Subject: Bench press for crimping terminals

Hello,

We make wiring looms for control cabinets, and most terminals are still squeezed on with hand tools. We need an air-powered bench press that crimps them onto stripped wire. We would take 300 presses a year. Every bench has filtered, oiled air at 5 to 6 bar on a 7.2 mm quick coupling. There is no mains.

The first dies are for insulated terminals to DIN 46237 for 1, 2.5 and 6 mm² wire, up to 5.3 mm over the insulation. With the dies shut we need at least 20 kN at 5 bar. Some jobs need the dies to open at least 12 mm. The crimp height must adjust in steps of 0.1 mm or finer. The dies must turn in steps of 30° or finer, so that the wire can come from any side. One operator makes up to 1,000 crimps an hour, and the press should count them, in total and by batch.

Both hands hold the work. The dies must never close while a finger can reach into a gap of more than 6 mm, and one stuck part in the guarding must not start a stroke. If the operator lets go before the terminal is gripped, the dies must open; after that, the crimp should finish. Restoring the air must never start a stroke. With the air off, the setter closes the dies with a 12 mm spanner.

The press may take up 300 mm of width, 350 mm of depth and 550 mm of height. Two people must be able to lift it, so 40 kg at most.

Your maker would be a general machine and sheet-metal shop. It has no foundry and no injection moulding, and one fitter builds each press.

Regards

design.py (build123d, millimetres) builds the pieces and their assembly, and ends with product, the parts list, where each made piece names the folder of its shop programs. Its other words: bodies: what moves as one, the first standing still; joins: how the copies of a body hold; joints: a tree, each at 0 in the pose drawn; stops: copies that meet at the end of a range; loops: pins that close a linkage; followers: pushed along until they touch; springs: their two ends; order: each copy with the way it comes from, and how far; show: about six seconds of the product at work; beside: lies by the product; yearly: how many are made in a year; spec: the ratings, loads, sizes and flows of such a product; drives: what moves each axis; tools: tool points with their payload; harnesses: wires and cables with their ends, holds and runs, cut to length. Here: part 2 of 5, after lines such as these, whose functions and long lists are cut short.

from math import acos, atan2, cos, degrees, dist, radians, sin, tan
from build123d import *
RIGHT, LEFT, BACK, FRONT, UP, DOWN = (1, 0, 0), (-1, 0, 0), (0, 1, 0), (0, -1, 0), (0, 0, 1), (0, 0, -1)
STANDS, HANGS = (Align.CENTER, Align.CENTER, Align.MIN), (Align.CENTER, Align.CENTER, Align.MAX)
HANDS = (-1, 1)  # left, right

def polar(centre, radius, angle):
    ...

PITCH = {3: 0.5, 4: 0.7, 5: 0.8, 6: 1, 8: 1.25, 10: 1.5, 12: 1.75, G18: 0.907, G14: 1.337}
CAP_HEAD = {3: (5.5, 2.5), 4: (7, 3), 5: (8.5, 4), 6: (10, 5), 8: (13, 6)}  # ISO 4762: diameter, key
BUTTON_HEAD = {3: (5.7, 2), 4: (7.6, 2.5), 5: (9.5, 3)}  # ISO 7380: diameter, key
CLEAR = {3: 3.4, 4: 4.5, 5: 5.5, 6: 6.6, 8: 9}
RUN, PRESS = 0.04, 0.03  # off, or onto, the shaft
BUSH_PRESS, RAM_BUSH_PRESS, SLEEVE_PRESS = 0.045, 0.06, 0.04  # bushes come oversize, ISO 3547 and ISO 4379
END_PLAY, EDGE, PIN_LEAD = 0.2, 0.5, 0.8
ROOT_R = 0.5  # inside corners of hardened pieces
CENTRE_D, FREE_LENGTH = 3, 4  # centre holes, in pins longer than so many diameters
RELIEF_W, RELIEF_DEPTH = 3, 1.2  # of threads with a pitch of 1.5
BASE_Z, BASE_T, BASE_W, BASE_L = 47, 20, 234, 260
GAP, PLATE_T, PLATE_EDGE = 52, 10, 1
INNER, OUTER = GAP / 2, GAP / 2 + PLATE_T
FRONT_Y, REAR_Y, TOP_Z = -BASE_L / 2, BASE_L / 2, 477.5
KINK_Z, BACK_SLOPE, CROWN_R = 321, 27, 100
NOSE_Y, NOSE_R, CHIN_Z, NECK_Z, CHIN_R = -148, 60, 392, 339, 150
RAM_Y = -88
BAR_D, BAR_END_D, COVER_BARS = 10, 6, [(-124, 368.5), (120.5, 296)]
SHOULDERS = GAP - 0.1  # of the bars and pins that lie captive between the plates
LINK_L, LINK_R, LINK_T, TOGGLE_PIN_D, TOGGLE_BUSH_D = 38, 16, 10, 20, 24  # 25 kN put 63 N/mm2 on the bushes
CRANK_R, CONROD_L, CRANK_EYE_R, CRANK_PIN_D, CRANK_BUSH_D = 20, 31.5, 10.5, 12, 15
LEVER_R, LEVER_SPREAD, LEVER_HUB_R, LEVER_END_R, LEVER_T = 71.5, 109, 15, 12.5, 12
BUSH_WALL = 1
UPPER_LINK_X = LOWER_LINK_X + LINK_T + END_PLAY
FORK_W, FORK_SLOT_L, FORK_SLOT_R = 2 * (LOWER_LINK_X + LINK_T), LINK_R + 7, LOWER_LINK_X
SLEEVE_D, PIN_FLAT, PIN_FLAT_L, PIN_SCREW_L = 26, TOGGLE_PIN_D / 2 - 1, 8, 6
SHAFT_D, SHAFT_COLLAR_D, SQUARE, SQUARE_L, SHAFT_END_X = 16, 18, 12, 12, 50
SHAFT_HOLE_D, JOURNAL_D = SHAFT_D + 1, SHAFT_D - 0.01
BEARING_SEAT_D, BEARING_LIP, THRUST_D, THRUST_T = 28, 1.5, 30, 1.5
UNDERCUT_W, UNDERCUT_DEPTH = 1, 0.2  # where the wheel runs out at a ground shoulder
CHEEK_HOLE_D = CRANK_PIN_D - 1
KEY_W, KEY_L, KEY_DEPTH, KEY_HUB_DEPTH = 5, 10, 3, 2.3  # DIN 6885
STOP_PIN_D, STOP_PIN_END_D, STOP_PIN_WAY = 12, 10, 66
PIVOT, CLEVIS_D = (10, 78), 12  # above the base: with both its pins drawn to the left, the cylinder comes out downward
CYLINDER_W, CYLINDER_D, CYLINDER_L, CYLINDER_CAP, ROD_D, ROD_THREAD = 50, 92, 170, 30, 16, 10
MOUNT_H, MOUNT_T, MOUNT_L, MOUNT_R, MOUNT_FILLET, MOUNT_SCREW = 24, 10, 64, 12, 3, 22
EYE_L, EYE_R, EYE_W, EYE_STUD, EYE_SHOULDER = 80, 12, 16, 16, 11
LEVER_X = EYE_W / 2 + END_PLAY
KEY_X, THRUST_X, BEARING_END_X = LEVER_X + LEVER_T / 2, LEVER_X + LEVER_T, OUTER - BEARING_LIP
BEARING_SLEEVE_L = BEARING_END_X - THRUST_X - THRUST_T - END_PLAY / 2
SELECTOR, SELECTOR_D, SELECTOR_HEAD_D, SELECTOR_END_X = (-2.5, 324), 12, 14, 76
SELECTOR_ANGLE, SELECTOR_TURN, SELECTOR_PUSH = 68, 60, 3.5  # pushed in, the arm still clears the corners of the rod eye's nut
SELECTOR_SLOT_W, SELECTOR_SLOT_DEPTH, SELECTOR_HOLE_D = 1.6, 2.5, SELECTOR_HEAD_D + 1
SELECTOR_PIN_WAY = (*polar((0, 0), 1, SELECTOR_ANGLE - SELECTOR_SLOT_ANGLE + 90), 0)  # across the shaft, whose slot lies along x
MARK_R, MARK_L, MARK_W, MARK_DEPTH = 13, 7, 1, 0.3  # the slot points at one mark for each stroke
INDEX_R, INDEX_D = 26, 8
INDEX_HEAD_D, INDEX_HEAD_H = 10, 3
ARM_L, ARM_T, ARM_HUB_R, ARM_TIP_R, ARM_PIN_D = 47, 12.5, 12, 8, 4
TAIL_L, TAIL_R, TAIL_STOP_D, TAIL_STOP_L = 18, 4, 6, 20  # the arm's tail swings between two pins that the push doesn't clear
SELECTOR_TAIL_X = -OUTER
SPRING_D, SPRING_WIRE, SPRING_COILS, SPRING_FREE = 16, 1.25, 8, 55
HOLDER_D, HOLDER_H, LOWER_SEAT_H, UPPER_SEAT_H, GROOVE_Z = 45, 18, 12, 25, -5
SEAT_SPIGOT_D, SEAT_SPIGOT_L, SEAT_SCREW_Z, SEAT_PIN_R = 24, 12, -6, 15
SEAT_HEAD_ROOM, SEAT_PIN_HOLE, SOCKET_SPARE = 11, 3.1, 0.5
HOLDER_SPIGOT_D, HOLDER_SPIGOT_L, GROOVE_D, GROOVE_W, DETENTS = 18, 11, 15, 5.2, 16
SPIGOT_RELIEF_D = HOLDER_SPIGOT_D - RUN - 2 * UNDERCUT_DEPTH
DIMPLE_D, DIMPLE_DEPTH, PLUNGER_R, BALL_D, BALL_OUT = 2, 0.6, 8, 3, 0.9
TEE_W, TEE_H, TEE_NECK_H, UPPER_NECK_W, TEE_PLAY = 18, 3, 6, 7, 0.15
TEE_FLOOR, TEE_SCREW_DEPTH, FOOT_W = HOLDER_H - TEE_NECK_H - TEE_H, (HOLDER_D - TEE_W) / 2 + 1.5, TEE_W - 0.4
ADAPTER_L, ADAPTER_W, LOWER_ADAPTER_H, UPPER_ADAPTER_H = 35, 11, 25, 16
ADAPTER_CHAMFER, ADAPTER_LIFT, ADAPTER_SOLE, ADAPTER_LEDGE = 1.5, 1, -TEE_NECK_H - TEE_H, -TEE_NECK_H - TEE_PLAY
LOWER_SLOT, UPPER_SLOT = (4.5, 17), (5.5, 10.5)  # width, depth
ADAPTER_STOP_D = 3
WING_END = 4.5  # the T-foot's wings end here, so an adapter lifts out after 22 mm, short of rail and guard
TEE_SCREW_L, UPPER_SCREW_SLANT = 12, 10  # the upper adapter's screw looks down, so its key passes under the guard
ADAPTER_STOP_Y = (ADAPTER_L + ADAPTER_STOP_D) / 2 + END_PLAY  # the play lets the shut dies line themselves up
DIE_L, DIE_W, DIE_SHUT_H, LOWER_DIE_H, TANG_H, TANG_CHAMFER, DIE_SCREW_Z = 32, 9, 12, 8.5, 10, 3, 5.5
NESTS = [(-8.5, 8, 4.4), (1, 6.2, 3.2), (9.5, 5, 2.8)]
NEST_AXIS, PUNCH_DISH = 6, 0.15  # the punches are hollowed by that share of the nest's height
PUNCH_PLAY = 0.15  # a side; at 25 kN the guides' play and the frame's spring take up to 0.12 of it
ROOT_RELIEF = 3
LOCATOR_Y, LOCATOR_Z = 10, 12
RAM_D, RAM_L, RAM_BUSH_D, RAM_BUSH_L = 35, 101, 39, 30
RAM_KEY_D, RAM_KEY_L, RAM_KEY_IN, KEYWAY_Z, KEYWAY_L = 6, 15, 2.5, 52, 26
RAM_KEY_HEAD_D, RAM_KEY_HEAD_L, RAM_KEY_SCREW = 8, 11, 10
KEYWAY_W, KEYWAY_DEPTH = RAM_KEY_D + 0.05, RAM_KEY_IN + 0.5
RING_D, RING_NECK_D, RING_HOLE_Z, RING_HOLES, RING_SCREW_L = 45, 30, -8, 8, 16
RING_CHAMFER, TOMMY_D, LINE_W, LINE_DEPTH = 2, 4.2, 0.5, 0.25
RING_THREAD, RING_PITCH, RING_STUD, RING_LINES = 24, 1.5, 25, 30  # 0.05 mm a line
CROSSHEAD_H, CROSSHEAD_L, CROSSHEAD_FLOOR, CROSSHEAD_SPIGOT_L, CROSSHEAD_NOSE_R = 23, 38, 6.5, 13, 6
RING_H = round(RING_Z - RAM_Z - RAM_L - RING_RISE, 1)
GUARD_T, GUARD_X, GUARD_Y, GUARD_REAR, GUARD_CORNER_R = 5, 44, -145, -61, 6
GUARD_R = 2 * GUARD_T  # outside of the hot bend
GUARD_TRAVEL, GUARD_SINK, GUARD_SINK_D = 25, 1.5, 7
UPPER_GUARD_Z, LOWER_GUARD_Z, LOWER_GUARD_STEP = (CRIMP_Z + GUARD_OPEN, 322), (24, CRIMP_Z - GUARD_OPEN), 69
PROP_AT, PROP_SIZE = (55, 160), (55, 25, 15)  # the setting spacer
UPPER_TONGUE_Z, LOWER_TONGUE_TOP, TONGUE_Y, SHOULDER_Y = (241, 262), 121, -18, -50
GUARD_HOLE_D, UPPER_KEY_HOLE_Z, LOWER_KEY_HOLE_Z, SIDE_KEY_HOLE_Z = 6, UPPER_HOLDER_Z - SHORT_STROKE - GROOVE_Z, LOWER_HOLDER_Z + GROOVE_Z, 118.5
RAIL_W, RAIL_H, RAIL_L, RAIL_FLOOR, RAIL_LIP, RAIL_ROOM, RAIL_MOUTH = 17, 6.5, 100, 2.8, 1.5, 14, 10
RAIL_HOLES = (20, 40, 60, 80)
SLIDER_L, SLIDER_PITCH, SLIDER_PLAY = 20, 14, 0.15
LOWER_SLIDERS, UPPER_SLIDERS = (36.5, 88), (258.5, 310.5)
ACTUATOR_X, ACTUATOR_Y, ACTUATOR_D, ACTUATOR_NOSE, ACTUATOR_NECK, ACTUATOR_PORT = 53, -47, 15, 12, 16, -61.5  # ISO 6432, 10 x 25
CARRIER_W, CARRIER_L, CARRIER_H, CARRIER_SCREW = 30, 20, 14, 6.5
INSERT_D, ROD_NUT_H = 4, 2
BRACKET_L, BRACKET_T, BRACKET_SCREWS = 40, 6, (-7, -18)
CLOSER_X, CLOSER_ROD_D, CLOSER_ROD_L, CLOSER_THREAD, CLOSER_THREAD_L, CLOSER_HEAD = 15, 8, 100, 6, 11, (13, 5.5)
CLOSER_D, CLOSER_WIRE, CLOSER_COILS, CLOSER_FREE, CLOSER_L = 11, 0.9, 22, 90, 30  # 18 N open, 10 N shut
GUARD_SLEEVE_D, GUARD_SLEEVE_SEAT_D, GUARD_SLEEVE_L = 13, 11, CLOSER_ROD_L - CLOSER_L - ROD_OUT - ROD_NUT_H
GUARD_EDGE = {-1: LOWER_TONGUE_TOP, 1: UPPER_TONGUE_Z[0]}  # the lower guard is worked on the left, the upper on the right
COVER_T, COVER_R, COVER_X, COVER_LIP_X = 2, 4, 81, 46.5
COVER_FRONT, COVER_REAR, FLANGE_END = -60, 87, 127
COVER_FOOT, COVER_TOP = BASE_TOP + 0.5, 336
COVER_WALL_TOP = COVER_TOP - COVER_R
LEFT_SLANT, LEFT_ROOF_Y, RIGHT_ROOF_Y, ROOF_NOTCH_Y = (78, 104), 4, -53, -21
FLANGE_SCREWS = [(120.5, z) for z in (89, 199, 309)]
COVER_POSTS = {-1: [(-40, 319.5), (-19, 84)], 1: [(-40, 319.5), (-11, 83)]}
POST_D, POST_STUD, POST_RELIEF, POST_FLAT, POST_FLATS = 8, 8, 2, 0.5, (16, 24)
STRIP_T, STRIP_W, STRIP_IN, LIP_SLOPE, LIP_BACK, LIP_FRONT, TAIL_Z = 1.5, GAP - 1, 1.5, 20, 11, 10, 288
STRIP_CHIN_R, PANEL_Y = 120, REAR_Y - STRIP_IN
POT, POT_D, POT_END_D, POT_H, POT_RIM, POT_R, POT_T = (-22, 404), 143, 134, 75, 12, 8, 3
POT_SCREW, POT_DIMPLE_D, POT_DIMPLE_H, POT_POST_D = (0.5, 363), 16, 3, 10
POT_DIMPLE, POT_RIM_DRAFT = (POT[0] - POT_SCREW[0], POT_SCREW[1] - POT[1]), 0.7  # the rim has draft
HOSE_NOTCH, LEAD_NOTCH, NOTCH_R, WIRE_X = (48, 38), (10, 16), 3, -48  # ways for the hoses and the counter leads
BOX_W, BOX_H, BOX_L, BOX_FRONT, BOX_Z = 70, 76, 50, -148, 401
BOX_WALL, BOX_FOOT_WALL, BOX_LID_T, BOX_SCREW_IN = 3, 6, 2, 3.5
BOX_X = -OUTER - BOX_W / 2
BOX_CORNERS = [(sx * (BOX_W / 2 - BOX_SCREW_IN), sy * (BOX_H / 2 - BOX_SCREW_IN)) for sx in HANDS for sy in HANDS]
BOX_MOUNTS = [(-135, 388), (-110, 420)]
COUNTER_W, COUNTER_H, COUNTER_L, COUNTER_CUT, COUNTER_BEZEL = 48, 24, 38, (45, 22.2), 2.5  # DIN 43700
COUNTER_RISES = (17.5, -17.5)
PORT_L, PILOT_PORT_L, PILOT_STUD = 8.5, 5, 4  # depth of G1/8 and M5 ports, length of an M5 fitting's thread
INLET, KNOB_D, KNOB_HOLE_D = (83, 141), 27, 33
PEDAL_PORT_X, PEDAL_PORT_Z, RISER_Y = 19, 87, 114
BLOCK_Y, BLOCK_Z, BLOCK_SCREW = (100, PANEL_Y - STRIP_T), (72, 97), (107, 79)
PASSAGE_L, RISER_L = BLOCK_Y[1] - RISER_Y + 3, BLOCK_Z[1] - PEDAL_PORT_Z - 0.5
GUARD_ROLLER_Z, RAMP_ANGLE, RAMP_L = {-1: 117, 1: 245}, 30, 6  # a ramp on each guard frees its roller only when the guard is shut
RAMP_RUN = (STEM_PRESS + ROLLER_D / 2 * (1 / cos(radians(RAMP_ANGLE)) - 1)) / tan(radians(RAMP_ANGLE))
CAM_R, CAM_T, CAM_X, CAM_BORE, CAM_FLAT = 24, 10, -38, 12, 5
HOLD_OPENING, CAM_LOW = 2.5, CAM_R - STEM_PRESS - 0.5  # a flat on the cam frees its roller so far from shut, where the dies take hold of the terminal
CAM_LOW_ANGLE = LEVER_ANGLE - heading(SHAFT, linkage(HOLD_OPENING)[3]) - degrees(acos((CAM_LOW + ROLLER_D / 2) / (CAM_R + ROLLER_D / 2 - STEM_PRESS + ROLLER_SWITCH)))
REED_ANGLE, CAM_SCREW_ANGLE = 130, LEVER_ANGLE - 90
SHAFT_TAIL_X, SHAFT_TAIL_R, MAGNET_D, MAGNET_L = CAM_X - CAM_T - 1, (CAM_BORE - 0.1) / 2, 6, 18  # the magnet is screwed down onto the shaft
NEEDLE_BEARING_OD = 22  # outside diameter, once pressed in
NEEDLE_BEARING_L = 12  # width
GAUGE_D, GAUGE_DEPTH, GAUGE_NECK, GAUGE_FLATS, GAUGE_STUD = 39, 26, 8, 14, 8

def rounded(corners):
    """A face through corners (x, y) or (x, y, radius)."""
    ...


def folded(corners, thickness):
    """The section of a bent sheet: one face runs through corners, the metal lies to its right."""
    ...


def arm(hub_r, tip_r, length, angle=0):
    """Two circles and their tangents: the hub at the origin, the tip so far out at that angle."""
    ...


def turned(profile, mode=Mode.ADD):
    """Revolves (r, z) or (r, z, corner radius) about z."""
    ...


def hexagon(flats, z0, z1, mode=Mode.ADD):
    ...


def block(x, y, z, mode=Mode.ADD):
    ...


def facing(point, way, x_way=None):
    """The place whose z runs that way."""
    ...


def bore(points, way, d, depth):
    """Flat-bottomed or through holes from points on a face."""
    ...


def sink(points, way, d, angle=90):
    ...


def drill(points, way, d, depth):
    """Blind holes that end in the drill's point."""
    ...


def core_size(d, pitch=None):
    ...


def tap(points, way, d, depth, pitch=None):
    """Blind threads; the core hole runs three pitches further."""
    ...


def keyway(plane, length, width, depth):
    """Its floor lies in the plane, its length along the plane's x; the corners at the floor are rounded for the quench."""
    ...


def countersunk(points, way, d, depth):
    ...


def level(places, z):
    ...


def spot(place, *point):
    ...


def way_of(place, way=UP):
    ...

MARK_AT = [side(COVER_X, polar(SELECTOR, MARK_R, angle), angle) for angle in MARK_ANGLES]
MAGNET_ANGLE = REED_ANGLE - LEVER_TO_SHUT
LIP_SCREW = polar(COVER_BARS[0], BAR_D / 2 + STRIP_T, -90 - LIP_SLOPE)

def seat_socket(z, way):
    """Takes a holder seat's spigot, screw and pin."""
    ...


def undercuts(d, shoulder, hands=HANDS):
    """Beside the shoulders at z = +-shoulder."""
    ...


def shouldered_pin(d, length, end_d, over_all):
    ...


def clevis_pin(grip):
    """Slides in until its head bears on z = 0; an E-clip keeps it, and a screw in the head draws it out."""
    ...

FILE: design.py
def make_pivot_pin():
    return clevis_pin(2 * OUTER)


def make_rod_pin():
    """With the lever on the short stroke's stop, it lies behind a hole in the left plate."""
    return clevis_pin(2 * THRUST_X)


def make_lever_pin():
    """The crank pin; its ends are pressed into the lever cheeks."""
    return shouldered_pin(CRANK_PIN_D - RUN, 2 * LEVER_X, CHEEK_HOLE_D + PRESS, 2 * (LEVER_X + LEVER_T))


def make_stop_pin():
    """Ends the lever's swing with the dies shut."""
    return shouldered_pin(STOP_PIN_D, SHOULDERS, STOP_PIN_END_D - RUN, 2 * OUTER)


def make_index_pin():
    """Pressed into the right plate up to z = 0; the stroke stop snaps over its head."""
    r, head = (INDEX_D + PRESS) / 2, (INDEX_HEAD_D - END_PLAY) / 2
    with BuildPart() as index:
        turned([(0, -INDEX_HEAD_H), (head - PIN_LEAD, -INDEX_HEAD_H), (head, PIN_LEAD - INDEX_HEAD_H), (head, 0), (r, 0), (r, PLATE_T - 1), (r - 0.4, PLATE_T), (0, PLATE_T)])
        undercuts(2 * r, 0, [1])
    return index.part


def make_top_sleeve():
    """Keeps the two toggle links apart on the top pin."""
    with BuildPart() as sleeve:
        Cylinder(SLEEVE_D / 2, 2 * (UPPER_LINK_X - END_PLAY))
        Hole(TOGGLE_PIN_D / 2)
        chamfer(sleeve.edges().filter_by(GeomType.CIRCLE), EDGE)
    return sleeve.part


def make_toggle_link():
    with BuildPart() as link:
        extrude(arm(LINK_R, LINK_R, LINK_L), LINK_T)
        bore([(0, 0, 0), (LINK_L, 0, 0)], UP, TOGGLE_BUSH_D, LINK_T)
    return link.part


def make_toggle_fork():
    """The toggle's lower half; the connecting link lies in its slot."""
    with BuildPart() as fork:
        extrude(arm(LINK_R, LINK_R, LINK_L), FORK_W)
        bore([(0, 0, 0)], UP, TOGGLE_BUSH_D, FORK_W)
        bore([(LINK_L, 0, 0)], UP, TOGGLE_PIN_D, FORK_W)
        bore([(LINK_L, 0, FORK_W / 2)], FRONT, 5, LINK_R)
        with BuildSketch(Plane.XZ):
            with Locations((0, FORK_W / 2)):
                SlotOverall(2 * FORK_SLOT_L, 2 * FORK_SLOT_R)
        extrude(amount=LINK_R, both=True, mode=Mode.SUBTRACT)
    return fork.part


def make_connecting_link():
    with BuildPart() as link:
        extrude(arm(CRANK_EYE_R, LINK_R, CONROD_L), LINK_T)
        bore([(0, 0, 0)], UP, CRANK_BUSH_D, LINK_T)
        bore([(CONROD_L, 0, 0)], UP, TOGGLE_PIN_D, LINK_T)
        bore([(CONROD_L, 0, LINK_T / 2)], RIGHT, 5, LINK_R)
    return link.part


def make_lever_cheek():
    """Bell crank: the long arm along x takes the cylinder, the short one the connecting link."""
    with BuildPart() as cheek:
        with BuildSketch():
            add([arm(LEVER_HUB_R, LEVER_END_R, LEVER_R), arm(LEVER_HUB_R, CRANK_EYE_R, CRANK_R, LEVER_SPREAD)])
            fillet(vertices().sort_by_distance(polar((0, 0), LEVER_HUB_R, LEVER_SPREAD / 2))[0], 8)
        extrude(amount=LEVER_T)
        bore([(0, 0, 0)], UP, SHAFT_D, LEVER_T)
        bore([(*polar((0, 0), CRANK_R, LEVER_SPREAD), 0)], UP, CHEEK_HOLE_D, LEVER_T)
        bore([(LEVER_R, 0, 0)], UP, CLEVIS_D, LEVER_T)
        block((0, SHAFT_D / 2 + KEY_HUB_DEPTH), (-KEY_W / 2, KEY_W / 2), (0, LEVER_T), Mode.SUBTRACT)
    return cheek.part


def main_shaft_blank():
    r, seat, collar, tail = JOURNAL_D / 2, SHAFT_TAIL_R, SHAFT_COLLAR_D / 2, SHAFT_TAIL_X
    with BuildPart() as shaft:
        turned([
            (0, tail), (seat - EDGE, tail), (seat, tail + EDGE), (seat, CAM_X, ROOT_R), (r - EDGE, CAM_X), (r, CAM_X + 1.5), (r, -LEVER_X), (collar, -LEVER_X),
            (collar, LEVER_X), (r, LEVER_X), (r, SHAFT_END_X - 1), (r - 1, SHAFT_END_X), (0, SHAFT_END_X),
        ])
        undercuts(JOURNAL_D, LEVER_X)
        sink([(0, 0, SHAFT_END_X)], DOWN, CENTRE_D, 60)
        sink([(0, 0, tail)], UP, CENTRE_D, 60)
    return shaft.part


def make_main_shaft():
    """z is the product's x; the keys lie toward +x."""
    blank = main_shaft_blank()
    with BuildPart() as shaft:
        add(blank)
        with BuildSketch(Plane.XY.offset(SHAFT_END_X)):
            Circle(SHAFT_D)
            Rectangle(SQUARE, SQUARE, mode=Mode.SUBTRACT)  # for a 12 mm spanner
        extrude(amount=-SQUARE_L, mode=Mode.SUBTRACT)
        for hand in HANDS:
            keyway(Plane((SHAFT_D / 2 - KEY_DEPTH, 0, hand * KEY_X), UP, RIGHT), KEY_L, KEY_W, KEY_DEPTH)
        block((-CAM_BORE, CAM_BORE), (-CAM_BORE, -CAM_FLAT), (SHAFT_TAIL_X, CAM_X - 1), Mode.SUBTRACT)  # flat for the cam's screw
    return shaft.part


def make_bearing_sleeve():
    """Seats the whole of a needle cup, which is longer than the plate is thick; the thrust washer runs on z = 0."""
    r, seat, end, lead = (BEARING_SEAT_D + SLEEVE_PRESS) / 2, NEEDLE_BEARING_OD / 2, BEARING_SLEEVE_L, 0.2
    with BuildPart() as sleeve:
        turned([(seat + lead, 0), (r - lead, 0), (r, lead), (r, end - PIN_LEAD), (r - lead, end), (seat, end), (seat, end - NEEDLE_BEARING_L)])
    return sleeve.part


def rod_eye_blank():
    r, stud, neck = ROD_D / 2 - 0.5, ROD_THREAD / 2, ROD_THREAD / 2 - RELIEF_DEPTH
    with BuildPart() as eye:
        turned([
            (0, -EYE_STUD), (stud - 1, -EYE_STUD), (stud, 1 - EYE_STUD), (stud, EYE_SHOULDER - RELIEF_W), (neck, EYE_SHOULDER - RELIEF_W),
            (neck, EYE_SHOULDER), (r, EYE_SHOULDER), (r, EYE_L), (0, EYE_L),
        ])
        sink([(0, 0, -EYE_STUD)], UP, CENTRE_D, 60)
        with Locations((0, 0, EYE_L)):
            Sphere(EYE_R)
    return eye.part


def make_rod_eye():
    """The piston rod ends at z = 0. The eye is screwed in to length on the bench and locked by a nut; the cylinder's spare stroke takes up any error."""
    blank = rod_eye_blank()
    with BuildPart() as eye:
        add(blank)
        for hand in HANDS:
            block((hand * EYE_W / 2, hand * EYE_W), (-EYE_R, EYE_R), (EYE_L - EYE_R, EYE_L + EYE_R), Mode.SUBTRACT)
        bore([(-EYE_W / 2, 0, EYE_L)], RIGHT, CLEVIS_D + 2 * BUSH_WALL, EYE_W)
    return eye.part


def make_cylinder_mount():
    """The pivot runs along z, the cylinder stands on the face y = MOUNT_H."""
    half, under = MOUNT_L / 2, MOUNT_H - MOUNT_T
    outline = [(-half, MOUNT_H), (-half, under), (-MOUNT_R, under, MOUNT_FILLET), (-MOUNT_R, -MOUNT_R, MOUNT_R), (MOUNT_R, -MOUNT_R, MOUNT_R), (MOUNT_R, under, MOUNT_FILLET), (half, under), (half, MOUNT_H)]
    with BuildPart() as mount:
        extrude(rounded(outline), INNER - END_PLAY, both=True)
        Hole(CLEVIS_D / 2 + BUSH_WALL)
        bore([(hand * MOUNT_SCREW, under, 0) for hand in HANDS], BACK, CLEAR[8], MOUNT_T)
    return mount.part


def make_selector_shaft():
    """z is the product's x; the head's shoulder ends the push."""
    r, head, shoulder, tail = (SELECTOR_D - RUN) / 2, SELECTOR_HEAD_D / 2, OUTER + SELECTOR_PUSH, SELECTOR_TAIL_X
    with BuildPart() as shaft:
        turned([(0, tail), (r - 1, tail), (r, tail + 1), (r, shoulder), (head, shoulder), (head, SELECTOR_END_X - EDGE), (head - EDGE, SELECTOR_END_X), (0, SELECTOR_END_X)])
        block((-head, head), (-SELECTOR_SLOT_W / 2, SELECTOR_SLOT_W / 2), (SELECTOR_END_X - SELECTOR_SLOT_DEPTH, SELECTOR_END_X), Mode.SUBTRACT)
        sink([(0, 0, tail)], UP, CENTRE_D, 60)
        bore([Vector(0, 0, INNER - ARM_T / 2) - Vector(SELECTOR_PIN_WAY) * head], SELECTOR_PIN_WAY, ARM_PIN_D, SELECTOR_HEAD_D)
    return shaft.part


def make_stroke_stop():
    with BuildPart() as stop:
        with BuildSketch():
            add([arm(ARM_HUB_R, ARM_TIP_R, ARM_L), arm(ARM_HUB_R, TAIL_R, TAIL_L, 180)])
        extrude(amount=ARM_T)
        bore([(0, 0, 0)], UP, SELECTOR_D, ARM_T)
        bore([(INDEX_R, 0, 0)], UP, INDEX_HEAD_D, ARM_T)
        sink([(INDEX_R, 0, ARM_T)], DOWN, INDEX_HEAD_D + 1)
        bore([(0, -ARM_HUB_R - 1, ARM_T / 2)], BACK, ARM_PIN_D, 2 * ARM_HUB_R + 2)
    return stop.part


def make_selector_spring():
    """Holds the stroke stop on its index pin."""
    return make_tube(SPRING_D - 2 * SPRING_WIRE, SPRING_D, GAP - ARM_T)


def make_switch_cam():
    """As the dies shut, it swings the magnet past the reed switch, and its flat lets a roller valve open."""
    with BuildPart() as cam:
        Cylinder(CAM_R, CAM_T, align=HANGS)
        Hole(CAM_BORE / 2)
        sink([(0, 0, 0)], DOWN, CAM_BORE + 2 * ROOT_R)
        with Locations(Rot(0, 0, CAM_LOW_ANGLE)):
            block((CAM_LOW, 2 * CAM_R), (-CAM_R, CAM_R), (-CAM_T, 0), Mode.SUBTRACT)
        with Locations(Rot(0, 0, CAM_SCREW_ANGLE)):
            bore([(0, 0, -CAM_T / 2)], RIGHT, 5, CAM_R)
        with Locations(Rot(0, 0, MAGNET_ANGLE)):
            bore([(0, 0, -CAM_T / 2)], RIGHT, MAGNET_D, CAM_R)
    return cam.part


# Ram and tooling

def grooved_spigot(length, groove_z):
    """Hangs under z = 0; set screws run in its groove."""
    r, root, upper, lower = (HOLDER_SPIGOT_D - RUN) / 2, GROOVE_D / 2, groove_z + GROOVE_W / 2, groove_z - GROOVE_W / 2
    turned([(0, 0), (r, 0), (r, upper), (root, upper), (root, lower), (r, lower), (r, EDGE - length), (r - EDGE, -length), (0, -length)])


def make_crosshead():
    """The fronts of its ears slide on the gib."""
    half, top = CROSSHEAD_L / 2, CROSSHEAD_H + LINK_R + 1
    with BuildPart() as head:
        extrude(Plane.YZ * rounded([(-half, 0), (half, 0), (half, top, LINK_R), (-half, top, CROSSHEAD_NOSE_R)]), INNER - END_PLAY, both=True)
        block((-UPPER_LINK_X, UPPER_LINK_X), (-half, half), (CROSSHEAD_FLOOR, top), Mode.SUBTRACT)
        bore([(-INNER, 0, CROSSHEAD_H)], RIGHT, TOGGLE_BUSH_D, GAP)
        grooved_spigot(CROSSHEAD_SPIGOT_L, RING_HOLE_Z)
        block((-LINE_W / 2, LINE_W / 2), (-half, LINE_DEPTH - half), (0, top), Mode.SUBTRACT)  # the ring's scale is read against this line
    return head.part


def make_adjusting_ring():
    r, neck, stud, tip = RING_D / 2, RING_NECK_D / 2, RING_THREAD / 2, -RING_H - RING_STUD
    with BuildPart() as ring:
        turned([
            (0, 0), (r - RING_CHAMFER, 0), (r, -RING_CHAMFER), (r, -15), (neck + 1, -19.5), (neck, -RING_H), (stud - RELIEF_DEPTH, -RING_H),
            (stud - RELIEF_DEPTH, -RING_H - RELIEF_W), (stud, -RING_H - RELIEF_W), (stud, tip + 1), (stud - 1, tip), (0, tip),
        ])
        bore([(0, 0, 0)], DOWN, HOLDER_SPIGOT_D, CROSSHEAD_SPIGOT_L + SOCKET_SPARE)
        sink([(0, 0, 0)], DOWN, HOLDER_SPIGOT_D + 1)
        bore([(-r, 0, RING_HOLE_Z)], RIGHT, 5, RING_D)  # two lock screws face the side slots; the setter tightens whichever his key reaches
        with Locations(*[Rot(0, 0, k * 360 / RING_HOLES) for k in range(RING_HOLES) if k % (RING_HOLES // 2)]):
            drill([(-r, 0, RING_HOLE_Z)], RIGHT, TOMMY_D, 7)  # for a tommy bar
        with PolarLocations(0, RING_LINES, start_angle=90):
            with Locations(facing((r - RING_CHAMFER / 2, 0, -RING_CHAMFER / 2), (1, 0, -1), BACK)):
                Box(LINE_DEPTH * 2**0.5, LINE_DEPTH * 2**0.5, 3 * RING_CHAMFER, rotation=(0, 0, 45), mode=Mode.SUBTRACT)
    return ring.part


def make_ram():
    r = (RAM_D - RUN) / 2
    with BuildPart() as ram:
        turned([(0, 0), (r - 0.3, 0), (r, 1), (r, RAM_L - 1), (r - EDGE, RAM_L), (0, RAM_L)])
        seat_socket(0, UP)
        fillet(ram.edges().sort_by_distance((0, SEAT_SPIGOT_D / 2, SEAT_SPIGOT_L + SOCKET_SPARE))[0], ROOT_R)
        tap([(0, 0, RAM_L)], DOWN, RING_THREAD, RING_STUD + 2, RING_PITCH)
        keyway(Plane((0, RAM_D / 2 - KEYWAY_DEPTH, KEYWAY_Z), UP, BACK), KEYWAY_L, KEYWAY_W, KEYWAY_DEPTH)
    return ram.part


def make_ram_key_pin():
    """Slides into the guide block until its head seats on z = 0; a screw in the head draws it out."""
    r, head = (RAM_KEY_D - RUN) / 2, (RAM_KEY_HEAD_D - END_PLAY) / 2
    with BuildPart() as key:
        turned([(0, -RAM_KEY_L), (r - 0.3, -RAM_KEY_L), (r, 0.3 - RAM_KEY_L), (r, 0), (head, 0), (head, RAM_KEY_HEAD_L - 0.3), (head - 0.3, RAM_KEY_HEAD_L), (0, RAM_KEY_HEAD_L)])
        undercuts(2 * r, 0, [-1])
        tap([(0, 0, RAM_KEY_HEAD_L)], DOWN, 4, 5)
    return key.part


def holder_seat(height):
    """One on the anvil, one under the ram: a holder turns in it, between a set screw and a ball plunger."""
    spigot = (SEAT_SPIGOT_D - RUN) / 2
    with BuildPart() as seat:
        Cylinder(HOLDER_D / 2, height, align=STANDS)
        chamfer(seat.edges().filter_by(GeomType.CIRCLE), EDGE)
        turned([(0, 0), (spigot, 0), (spigot, EDGE - SEAT_SPIGOT_L), (spigot - EDGE, -SEAT_SPIGOT_L), (0, -SEAT_SPIGOT_L)])
        bore([(0, 0, height)], DOWN, HOLDER_SPIGOT_D, HOLDER_SPIGOT_L + SOCKET_SPARE)
        sink([(0, 0, height)], DOWN, HOLDER_SPIGOT_D + 1)
        bore([(0, 0, SEAT_SCREW_Z)], UP, SEAT_HEAD_ROOM, height)
        Hole(CLEAR[6] / 2)
        bore([(0, -HOLDER_D / 2, height + GROOVE_Z)], BACK, 5, HOLDER_D)
        drill([(SEAT_PIN_R, 0, 0)], UP, SEAT_PIN_HOLE, 2.5)
    return seat.part


def make_lower_seat():
    return holder_seat(LOWER_SEAT_H)


def make_upper_seat():
    return holder_seat(UPPER_SEAT_H)


def holder_blank():
    r = HOLDER_D / 2
    with BuildPart() as holder:
        turned([(0, 0), (r - EDGE, 0), (r, EDGE), (r, HOLDER_H - 1), (r - 1, HOLDER_H), (0, HOLDER_H)])
        grooved_spigot(HOLDER_SPIGOT_L, GROOVE_Z)
        turned([(SPIGOT_RELIEF_D / 2, 0), (r, 0), (r, -UNDERCUT_W), (SPIGOT_RELIEF_D / 2, -UNDERCUT_W)], Mode.SUBTRACT)
    return holder.part


def tee_screw(hand, slant):
    """The place of the tip of an adapter's screw, in its holder; z runs outward."""
    corner = HOLDER_H + ADAPTER_LEDGE - TEE_FLOOR - TEE_H / 2
    way = (hand * cos(radians(slant)), 0, sin(radians(slant)))
    return facing((hand * FOOT_W / 2, 0, TEE_FLOOR + TEE_H / 2), way) * Pos(0, 0, corner * sin(radians(slant)))


def tee_screw_hole(hand, slant):
    """Its mouth and its way in."""
    place = tee_screw(hand, slant)
    return spot(place, 0, 0, (HOLDER_D - FOOT_W) / 2 + 2.5 * tan(radians(slant))), way_of(place, DOWN)


def die_holder(neck_w, screw_hand, slant=0):
    """The T-slot runs along y and takes an adapter from the front, up to a pin."""
    r, floor, blank = HOLDER_D / 2, TEE_FLOOR, holder_blank()
    mouth, way = tee_screw_hole(screw_hand, slant)
    with BuildPart() as holder:
        add(blank)
        with PolarLocations(0, DETENTS):
            drill([(GROOVE_D / 2 + 1, 0, GROOVE_Z)], LEFT, DIMPLE_D, DIMPLE_DEPTH + 1)
        block((-r, r), (-r, -ADAPTER_L / 2), (floor, HOLDER_H), Mode.SUBTRACT)
        block((-TEE_W / 2, TEE_W / 2), (-r, r), (floor, floor + TEE_H), Mode.SUBTRACT)
        block((-neck_w / 2, neck_w / 2), (-r, r), (floor, HOLDER_H), Mode.SUBTRACT)
        bore([(0, ADAPTER_STOP_Y, 0)], UP, ADAPTER_STOP_D, floor)
        tap([mouth], way, 5, TEE_SCREW_DEPTH)
    return holder.part


def make_lower_holder():
    return die_holder(ADAPTER_W, 1)


def make_upper_holder():
    return die_holder(UPPER_NECK_W, -1, UPPER_SCREW_SLANT)


def side_grooves(root, low, high):
    """Along y on both sides, from x = +-root outward; their corners are rounded for the quench."""
    for hand in HANDS:
        x, clear = hand * root, hand * FOOT_W
        extrude(Plane.XZ * rounded([(clear, low), (x, low, ROOT_R), (x, high, ROOT_R), (clear, high)]), ADAPTER_L, both=True, mode=Mode.SUBTRACT)


def adapter_outline(height, spare=0):
    """As seen from the side; spare is left on sole and top for the wheel."""
    end = ADAPTER_L / 2
    return rounded(mirrored([(end, ADAPTER_SOLE - spare), (end, height - ADAPTER_CHAMFER), (end - ADAPTER_CHAMFER - spare, height + spare)]))


def die_adapter(height, neck_w, slot, screw_hand):
    """z = 0 is the holder's face; the T-foot bears on the floor of its slot. The die screw draws the tang onto one cheek."""
    half, neck, cheek, floor = (ADAPTER_W - TEE_PLAY) / 2, (neck_w - TEE_PLAY) / 2, slot[0] / 2, height - slot[1]
    with BuildPart() as adapter:
        extrude(Plane.YZ * adapter_outline(height), FOOT_W / 2, both=True)
        side_grooves(half, ADAPTER_LEDGE, height + 2 * ROOT_R)
        if neck < half:
            side_grooves(neck, ADAPTER_LEDGE, ADAPTER_LIFT)
        side_grooves(neck - UNDERCUT_DEPTH, ADAPTER_LEDGE, ADAPTER_LEDGE + ROOT_RELIEF)  # clears the lips of the T-slot
        for hand in HANDS:
            block((hand * neck, hand * FOOT_W), (WING_END, ADAPTER_L), (ADAPTER_SOLE, ADAPTER_LEDGE + ROOT_R), Mode.SUBTRACT)
        extrude(Plane.XZ * rounded([(-cheek, height), (-cheek, floor, ROOT_R), (cheek, floor, ROOT_R), (cheek, height)]), ADAPTER_L, both=True, mode=Mode.SUBTRACT)
        countersunk([(screw_hand * half, 0, height - DIE_SCREW_Z)], (-screw_hand, 0, 0), 4, ADAPTER_W)
    return adapter.part


def make_lower_adapter():
    blank = die_adapter(LOWER_ADAPTER_H, ADAPTER_W, LOWER_SLOT, 1)
    with BuildPart() as adapter:
        add(blank)
        bore([(-ADAPTER_W / 2, y, LOWER_ADAPTER_H - LOCATOR_Z) for y in (-LOCATOR_Y, LOCATOR_Y)], RIGHT, 4, ADAPTER_W)  # M4 for a contact locator
    return adapter.part


def make_upper_adapter():
    return die_adapter(UPPER_ADAPTER_H, UPPER_NECK_W, UPPER_SLOT, -1)


def die_outline(height):
    end = DIE_L / 2
    return rounded(mirrored([(end - TANG_CHAMFER, -TANG_H), (end, TANG_CHAMFER - TANG_H), (end, height)]))


def die_blank(height, slot_w):
    """Its shoulders bear on the adapter at z = 0; the tang is tapped for the die screw."""
    tang = (slot_w - RUN) / 2
    block((-DIE_W / 2, DIE_W / 2), (-DIE_L / 2, DIE_L / 2), (0, height))
    extrude(Plane.YZ * die_outline(height), tang, both=True)
    side_grooves(tang - ROOT_R, -ROOT_RELIEF, 0)
    bore([(-tang, 0, -DIE_SCREW_Z)], RIGHT, 4, slot_w)


def make_lower_die():
    with BuildPart() as die:
        die_blank(LOWER_DIE_H, LOWER_SLOT[0])
        for y, width, height in NESTS:
            half, floor = width / 2, NEST_AXIS - height / 2
            flank = [(half, floor, height / 2), (half, LOWER_DIE_H - 0.4), (half + 0.4, LOWER_DIE_H)]
            nest = [(y + u, *rest) for u, *rest in flank] + [(y - u, *rest) for u, *rest in reversed(flank)]
            extrude(Plane.YZ * rounded(nest), DIE_W, both=True, mode=Mode.SUBTRACT)
    return die.part


def make_upper_die():
    back = DIE_SHUT_H - LOWER_DIE_H
    with BuildPart() as die:
        die_blank(back, UPPER_SLOT[0])
        for y, width, height in NESTS:
            half, crown, dish = width / 2 - PUNCH_PLAY, DIE_SHUT_H - NEST_AXIS - height / 2, PUNCH_DISH * height
            flank = [(half + 1, 0), (half + 1, back), (half, back, ROOT_R), (half, crown + dish, 0.2), (half - 0.5, crown + dish), (half / 3, crown, height / 2)]
            punch = [(y + u, *rest) for u, *rest in flank] + [(y - u, *rest) for u, *rest in reversed(flank)]
            extrude(Plane.YZ * rounded(punch), DIE_W / 2, both=True)
    return die.part


# Guards

def slider_screws(sliders):
    return [z + hand * SLIDER_PITCH / 2 for z in sliders for hand in HANDS]

def guard(hand, heights, left, right, sliders, key_hole_z):
    """A clear U in the product's frame; left and right are the rear edges of its sides, from the foot up."""
    start = GUARD_Y + GUARD_R + 1
    section = folded([(GUARD_X, start), (GUARD_X, GUARD_Y, GUARD_R), (-GUARD_X, GUARD_Y, GUARD_R), (-GUARD_X, start)], GUARD_T)
    extrude(Pos(0, 0, heights[0]) * section, heights[1] - heights[0], dir=UP)
    for x, edge in ((-GUARD_X, left), (GUARD_X - GUARD_T, right)):
        extrude(Plane.YZ.offset(x) * rounded([(start, heights[0]), *edge, (start, heights[1])]), GUARD_T, dir=RIGHT)
    screws = [(0, GUARD_Y, z) for z in slider_screws(sliders)]
    bore(screws, BACK, CLEAR[3], GUARD_T)
    bore(screws, BACK, GUARD_SINK_D, GUARD_SINK)
    bore([(hand * GUARD_X, ACTUATOR_Y + way * CARRIER_SCREW, GUARD_EDGE[hand] + hand * (ROD_NUT_H + CARRIER_H / 2)) for way in HANDS], (-hand, 0, 0), INSERT_D, GUARD_T)
    bore([(0, GUARD_Y, key_hole_z)], BACK, GUARD_HOLE_D, GUARD_T)  # a key reaches the holder's screw


def ramp_tongue(hand):
    """On a guard's left side, from the foot up: its rear edge forces a roller valve in, from the ramp on."""
    edge, crest = GUARD_EDGE[hand], GUARD_ROLLER_Z[hand] + hand * (GUARD_TRAVEL - RAMP_RUN)
    toe = crest + hand * RAMP_L
    return [(GUARD_REAR, edge, 3), (TONGUE_Y, edge, 2), (TONGUE_Y, crest, 2), (TONGUE_Y - RAMP_L * tan(radians(RAMP_ANGLE)), toe, 2), (GUARD_REAR, toe, GUARD_CORNER_R)][::hand]


def make_upper_guard():
    (foot, top), (under, over), r = UPPER_GUARD_Z, UPPER_TONGUE_Z, GUARD_CORNER_R
    left = [(GUARD_REAR, foot, r), *ramp_tongue(1), (GUARD_REAR, top, r)]
    right = [(GUARD_REAR, foot, r), (GUARD_REAR, under, 3), (TONGUE_Y, under, 2), (TONGUE_Y, over, r), (SHOULDER_Y, over, r), (SHOULDER_Y, top, 2)]
    with BuildPart() as upper:
        guard(1, UPPER_GUARD_Z, left, right, UPPER_SLIDERS, UPPER_KEY_HOLE_Z)
    return upper.part


def make_lower_guard():
    (foot, top), r = LOWER_GUARD_Z, GUARD_CORNER_R
    over_base = [(FRONT_Y - 1.5, foot, 2), (FRONT_Y - 1.5, LOWER_GUARD_STEP, 4), (GUARD_REAR, LOWER_GUARD_STEP, r)]
    with BuildPart() as lower:
        guard(-1, LOWER_GUARD_Z, [*over_base, *ramp_tongue(-1), (GUARD_REAR, top, r - 1)], [*over_base, (GUARD_REAR, top, r)], LOWER_SLIDERS, LOWER_KEY_HOLE_Z)
        bore([(GUARD_X, RAM_Y, SIDE_KEY_HOLE_Z)], LEFT, GUARD_HOLE_D, GUARD_T)  # a key reaches the adapter's screw
    return lower.part


def mirrored(half):
    return [*half, *[(-x, y) for x, y in reversed(half)]]


def make_guard_rail():
    """A C-profile along z, its back on y = 0."""
    lip = RAIL_LIP - RAIL_H
    half = [(RAIL_W / 2, 0), (RAIL_W / 2, -RAIL_H), (RAIL_MOUTH / 2, -RAIL_H), (RAIL_MOUTH / 2, lip), (RAIL_ROOM / 2, lip), (RAIL_ROOM / 2, -RAIL_FLOOR)]
    with BuildPart() as rail:
        extrude(rounded(mirrored(half)), RAIL_L)
        countersunk([(0, -RAIL_FLOOR, z) for z in RAIL_HOLES], BACK, 3, RAIL_FLOOR)
    return rail.part


def make_guard_slider():
    foot, neck, face = RAIL_ROOM / 2 - SLIDER_PLAY, RAIL_MOUTH / 2 - SLIDER_PLAY, GUARD_Y + GUARD_T - FRONT_Y
    lip = RAIL_LIP - RAIL_H + SLIDER_PLAY
    with BuildPart() as slider:
        extrude(rounded(mirrored([(foot, -RAIL_FLOOR - SLIDER_PLAY), (foot, lip), (neck, lip), (neck, face)])), SLIDER_L / 2, both=True)
        bore([(0, face, z) for z in slider_screws([0])], BACK, 3, -face)
    return slider.part


def make_guard_carrier():
    """Joins a guard's tongue to its piston rod and to its guide screw; lock nut and shoulder bear on z = 0."""
    back = GUARD_X - ACTUATOR_X
    with BuildPart() as carrier:
        block((back, back + CARRIER_W), (-CARRIER_L / 2, CARRIER_L / 2), (0, CARRIER_H))
        bore([(0, 0, 0)], UP, 4, CARRIER_H)
        bore([(CLOSER_X, 0, 0)], UP, CLOSER_THREAD, CARRIER_H)
        bore([(back, hand * CARRIER_SCREW, CARRIER_H / 2) for hand in HANDS], RIGHT, CLEAR[3], CARRIER_W)
    return carrier.part


def make_guard_bracket():
    """An angle on the side plate; the guard cylinder's shoulder and the guard sleeve bear on z = 0."""
    back, foot = OUTER - ACTUATOR_X, BRACKET_T - BRACKET_L
    section = [(back, foot), (back + BRACKET_T, foot), (back + BRACKET_T, 0), (back + BRACKET_L, 0), (back + BRACKET_L, BRACKET_T), (back, BRACKET_T)]
    with BuildPart() as bracket:
        extrude(Plane.XZ * rounded(section), CARRIER_L / 2, both=True)
        bore([(0, 0, 0)], UP, ACTUATOR_NOSE + 0.2, BRACKET_T)
        bore([(CLOSER_X, 0, 0)], UP, GUARD_SLEEVE_SEAT_D, BRACKET_T)
        bore([(back, 0, z) for z in BRACKET_SCREWS], RIGHT, CLEAR[4], BRACKET_T)
    return bracket.part


def make_guard_sleeve():
    """Bonded into the bracket with its screw in place, which lines it up; the spring stands on its lower end."""
    r, seat, hole, top = GUARD_SLEEVE_D / 2, (GUARD_SLEEVE_SEAT_D - 2 * RUN) / 2, CLOSER_ROD_D / 2, BRACKET_T - END_PLAY
    with BuildPart() as sleeve:
        turned([(hole, -GUARD_SLEEVE_L), (r - 0.3, -GUARD_SLEEVE_L), (r, 0.3 - GUARD_SLEEVE_L), (r, 0), (seat, 0), (seat, top - 0.3), (seat - 0.3, top), (hole, top)])
    return sleeve.part


def make_setting_spacer():
    """The setter stands it between the guards' edges, where it props them open while the press is vented."""
    with BuildPart() as spacer:
        Box(*PROP_SIZE, align=STANDS)
    return spacer.part


def make_guard_spring():
    return make_tube(CLOSER_D - 2 * CLOSER_WIRE, CLOSER_D, CLOSER_L)


# Covers, in the product's frame

def cover_walls(hand, plan):
    """Front lip, side, back and screw flange of a side cover."""
    extrude(Pos(0, 0, COVER_FOOT) * folded(plan, COVER_T), COVER_WALL_TOP - COVER_FOOT, dir=UP)
    low = KINK_Z - 10
    corner = [(FLANGE_END, low), (FLANGE_END, COVER_TOP), (FLANGE_END - (COVER_TOP - low) * tan(radians(BACK_SLOPE)), COVER_TOP)]
    extrude(Plane.YZ * rounded(corner), COVER_X, both=True, mode=Mode.SUBTRACT)
    bore([(hand * OUTER, *p) for p in FLANGE_SCREWS], (hand, 0, 0), CLEAR[4], COVER_T)
    bore([(hand * COVER_X, *p) for p in COVER_POSTS[hand]], (-hand, 0, 0), CLEAR[4], COVER_T)


def cover_roof(hand, front, rear):
    corners = [(hand * (OUTER + 0.5), COVER_TOP), (hand * COVER_X, COVER_TOP, COVER_R), (hand * COVER_X, COVER_WALL_TOP - 1)]
    extrude(Plane.XZ.offset(-front) * folded(corners[::hand], COVER_T), rear - front, dir=BACK)


def cover_notch(hand, r):
    """Opens a cover from the inlet's axis to the rear."""
    y, z = INLET
    extrude(Plane.YZ * rounded([(y - r, z - r, r), (REAR_Y, z - r), (REAR_Y, z + r), (y - r, z + r, r)]), COVER_X, dir=(hand, 0, 0), mode=Mode.SUBTRACT)


def make_right_cover():
    flange = OUTER + COVER_T
    plan = [(flange, FLANGE_END), (flange, COVER_REAR, COVER_R - COVER_T), (COVER_X, COVER_REAR, COVER_R), (COVER_X, COVER_FRONT, COVER_R), (COVER_LIP_X, COVER_FRONT)]
    with BuildPart() as cover:
        cover_walls(1, plan)
        cover_roof(1, RIGHT_ROOF_Y, COVER_REAR - COVER_R - 1)
        block((OUTER, COVER_LIP_X), (RIGHT_ROOF_Y, ROOF_NOTCH_Y), (COVER_WALL_TOP, COVER_TOP), Mode.SUBTRACT)
        cover_notch(1, 16)
        block((OUTER, COVER_X - COVER_R - 3), (COVER_REAR - COVER_R, REAR_Y), (INLET[1], INLET[1] + 30), Mode.SUBTRACT)  # room for the shut-off handle
        bore([(COVER_X, *SELECTOR)], LEFT, SELECTOR_HOLE_D, COVER_T)
        with Locations(*MARK_AT):
            Box(MARK_L, MARK_W, MARK_DEPTH, align=HANGS, mode=Mode.SUBTRACT)
    return cover.part


def make_left_cover():
    flange, roof_end = -OUTER - COVER_T, LEFT_SLANT[0] - COVER_R
    plan = [(-COVER_LIP_X, COVER_FRONT), (-COVER_X, COVER_FRONT, COVER_R), (-COVER_X, LEFT_SLANT[0], COVER_R), (flange, LEFT_SLANT[1], COVER_R - COVER_T), (flange, FLANGE_END)]
    gusset = [(COVER_R + 2 - COVER_X, roof_end), (-OUTER - 0.5, roof_end), (-OUTER - 0.5, LEFT_SLANT[1] - 3), (COVER_R + 2 - COVER_X, LEFT_SLANT[0])]
    with BuildPart() as cover:
        cover_walls(-1, plan)
        cover_roof(-1, LEFT_ROOF_Y, roof_end)
        extrude(Pos(0, 0, COVER_TOP) * rounded(gusset), COVER_T, dir=DOWN)
        cover_notch(-1, GAUGE_D / 2 + 1.5)
    return cover.part


def make_head_cover():
    """A rolled strip that follows the plates' edge; x and y are the product's y and z."""
    top, nose, tail = TOP_Z - STRIP_IN, NOSE_Y + STRIP_IN, PANEL_Y - STRIP_T
    slope, slope_y = tan(radians(BACK_SLOPE)), REAR_Y - STRIP_IN / cos(radians(BACK_SLOPE))
    corners = [
        polar(LIP_SCREW, LIP_BACK, -LIP_SLOPE), (*polar(LIP_SCREW, -LIP_FRONT, -LIP_SLOPE), 2 * STRIP_T), (nose, CHIN_Z + STRIP_IN, STRIP_CHIN_R), (nose, top, NOSE_R - STRIP_IN),
        (slope_y - (top - KINK_Z) * slope, top, CROWN_R - STRIP_IN), (tail, KINK_Z + (slope_y - tail) / slope, 2 * STRIP_T), (tail, TAIL_Z),
    ]
    with BuildPart() as cover:
        extrude(folded(corners, STRIP_T), STRIP_W / 2, both=True)
        bore([(*LIP_SCREW, 0)], (*polar((0, 0), 1, 90 - LIP_SLOPE), 0), CLEAR[4], STRIP_T)
        bore([(tail, COVER_BARS[1][1], 0)], LEFT, CLEAR[4], STRIP_T)
    return cover.part


def make_rear_panel():
    """x and y are the product's x and z."""
    with BuildPart() as panel:
        block((-STRIP_W / 2, STRIP_W / 2), (BASE_Z, KINK_Z), (0, STRIP_T))
        bore([(0, INLET[1], 0)], UP, KNOB_HOLE_D, STRIP_T)
        bore([(0, z, 0) for z in (PEDAL_PORT_Z, COVER_BARS[1][1])], UP, CLEAR[4], STRIP_T)
        with BuildSketch():
            with Locations(*[(hand * (PEDAL_PORT_X + 6), PEDAL_PORT_Z) for hand in HANDS]):
                SlotCenterToCenter(12, 12.5)  # round the pedal fittings
        extrude(amount=STRIP_T, mode=Mode.SUBTRACT)
    return panel.part


def pot_inside():
    """The room under the round cover, with the dimple for its screw."""
    rim, end, dimple = POT_D / 2 - POT_T, POT_END_D / 2 - POT_T, POT_DIMPLE_D / 2
    with BuildPart() as room:
        turned([(0, 0), (rim + POT_RIM_DRAFT, 0), (rim, POT_RIM), (end + 0.2, POT_H - POT_T, POT_R - POT_T), (0, POT_H - POT_T)])
        with Locations((*POT_DIMPLE, POT_H - POT_DIMPLE_H - POT_T)):
            Cone(dimple, dimple + 2, POT_DIMPLE_H, align=STANDS, mode=Mode.SUBTRACT)
    return room.part


def make_round_cover():
    """A formed pot whose rim lies on z = 0; x is the product's -y, y its z."""
    rim, floor, dimple, room = POT_D / 2, POT_H - POT_DIMPLE_H, POT_DIMPLE_D / 2, pot_inside()
    with BuildPart() as pot:
        turned([(0, 0), (rim + POT_RIM_DRAFT, 0), (rim, POT_RIM), (POT_END_D / 2, POT_H, POT_R), (0, POT_H)])
        add(room, mode=Mode.SUBTRACT)
        with Locations((*POT_DIMPLE, floor)):
            Cone(dimple - 2, dimple, POT_DIMPLE_H, align=STANDS, mode=Mode.SUBTRACT)
        bore([(*POT_DIMPLE, floor)], DOWN, CLEAR[5], POT_T)
        for plane, (width, height) in ((Plane.XZ, HOSE_NOTCH), (Plane.YZ, LEAD_NOTCH)):
            extrude(plane * rounded([(-width / 2, 0), (width / 2, 0), (width / 2, height, NOTCH_R), (-width / 2, height, NOTCH_R)]), POT_D, dir=plane.z_dir, mode=Mode.SUBTRACT)
    return pot.part


def post(d, length, stud, screw):
    """Screws into a side plate up to z = 0, and takes a cover's screw."""
    r, relief = stud / 2, stud / 2 - 0.8 * PITCH[stud]
    with BuildPart() as pillar:
        turned([(0, -POST_STUD), (relief, -POST_STUD), (r, 0.6 - POST_STUD), (r, -POST_RELIEF), (relief, -POST_RELIEF), (relief, 0), (d / 2, 0), (d / 2, length), (0, length)])
        tap([(0, 0, length)], DOWN, screw, 9)
        with PolarLocations(0, 2):
            block((d / 2 - POST_FLAT, d), (-d, d), [length - z for z in POST_FLATS], Mode.SUBTRACT)  # spanner flats
    return pillar.part


def make_cover_post():
    return post(POST_D, COVER_X - COVER_T - OUTER, 4, 4)


def make_round_cover_post():
    return post(POT_POST_D, POT_H - POT_DIMPLE_H - POT_T, 6, 5)


def make_counter_housing():
    """A sleeve with screw ports in its corners; its front lies on z = 0, its thick wall toward +x."""
    left, right, high, boss = BOX_WALL - BOX_W / 2, BOX_W / 2 - BOX_FOOT_WALL, BOX_H / 2 - BOX_WALL, 2 * BOX_SCREW_IN + 3
    x, y = BOX_W / 2 - boss, BOX_H / 2 - boss
    with BuildPart() as housing:
        Box(BOX_W, BOX_H, BOX_L, align=HANGS)
        fillet(housing.edges().filter_by(Axis.Z), 2)
        extrude(rounded([(*p, 6) for p in [(-x, -high), (x - 1, -high), (right, -y), (right, y), (x - 1, high), (-x, high), (left, y), (left, -y)]]), BOX_L, dir=DOWN, mode=Mode.SUBTRACT)
        tap(level(BOX_CORNERS, 0), DOWN, 3, 8)
        tap(level(BOX_CORNERS, -BOX_L), UP, 3, 8)
        bore([(BOX_W / 2, z - BOX_Z, BOX_FRONT - y) for y, z in BOX_MOUNTS], LEFT, 4, BOX_FOOT_WALL)
    return housing.part


def box_lid():
    extrude(rounded([(sx * BOX_W / 2, sy * BOX_H / 2, 2) for sx, sy in ((-1, -1), (1, -1), (1, 1), (-1, 1))]), BOX_LID_T)
    bore(level(BOX_CORNERS, 0), UP, CLEAR[3], BOX_LID_T)


def make_counter_front():
    with BuildPart() as lid:
        box_lid()
        with Locations(*[(0, rise) for rise in COUNTER_RISES]):
            Box(*COUNTER_CUT, BOX_LID_T, align=STANDS, mode=Mode.SUBTRACT)
    return lid.part


def make_counter_back():
    with BuildPart() as lid:
        box_lid()
        bore([(WIRE_X - BOX_X, POT[1] - BOX_Z, 0)], UP, 8, BOX_LID_T)
    return lid.part


def make_pedal_block():
    """Leads the pedal's two lines through the rear wall; x, y and z are the product's."""
    with BuildPart() as manifold:
        block((-INNER, INNER), BLOCK_Y, BLOCK_Z)
        for hand in HANDS:
            rear, top = (hand * PEDAL_PORT_X, BLOCK_Y[1], PEDAL_PORT_Z), (hand * PEDAL_PORT_X, RISER_Y, BLOCK_Z[1])
            for mouth, way, depth in ((rear, FRONT, PASSAGE_L), (top, DOWN, RISER_L)):
                drill([mouth], way, core_size(5), depth)
                bore([mouth], way, 5, PILOT_PORT_L)
            tap([(hand * INNER, *BLOCK_SCREW)], (-hand, 0, 0), 5, 12)
        tap([(0, BLOCK_Y[1], PEDAL_PORT_Z)], FRONT, 4, 10)
    return manifold.part


# Standard parts

def shank(d, length, top=0):
    lead = min(0.12 * d, 0.6)
    turned([(0, top), (d / 2, top), (d / 2, lead - length), (d / 2 - lead, -length), (0, -length)])


def make_cap_screw(d, length):
    head, key = CAP_HEAD[d]
    with BuildPart() as screw:
        shank(d, length)
        turned([(0, 0), (head / 2, 0), (head / 2, 0.9 * d), (head / 2 - 0.1 * d, d), (0, d)])
        hexagon(key, 0.45 * d, d, Mode.SUBTRACT)
    return screw.part


def make_shoulder_screw():
    """ISO 7379; its ground shoulder is f9."""
    head, height = CLOSER_HEAD
    with BuildPart() as screw:
        shank(CLOSER_THREAD, CLOSER_ROD_L + CLOSER_THREAD_L)
        Cylinder((CLOSER_ROD_D - RUN) / 2, CLOSER_ROD_L, align=HANGS)
        Cylinder(head / 2, height, align=STANDS)
        chamfer(screw.edges().group_by(Axis.Z)[-1], EDGE)
        hexagon(4, 0.4 * height, height, Mode.SUBTRACT)
    return screw.part


def make_button_screw(d, length):
    (head, key), height = BUTTON_HEAD[d], 0.55 * d
    with BuildPart() as screw:
        shank(d, length)
        with BuildSketch(Plane.XZ):
            with BuildLine():
                rim = Polyline((0.6 * key, height), (0, height), (0, 0), (head / 2, 0), (head / 2, 0.15 * height))
                RadiusArc(rim @ 0, rim @ 1, 0.55 * head)
            make_face()
        revolve()
        hexagon(key, 0.4 * height, height, Mode.SUBTRACT)
    return screw.part
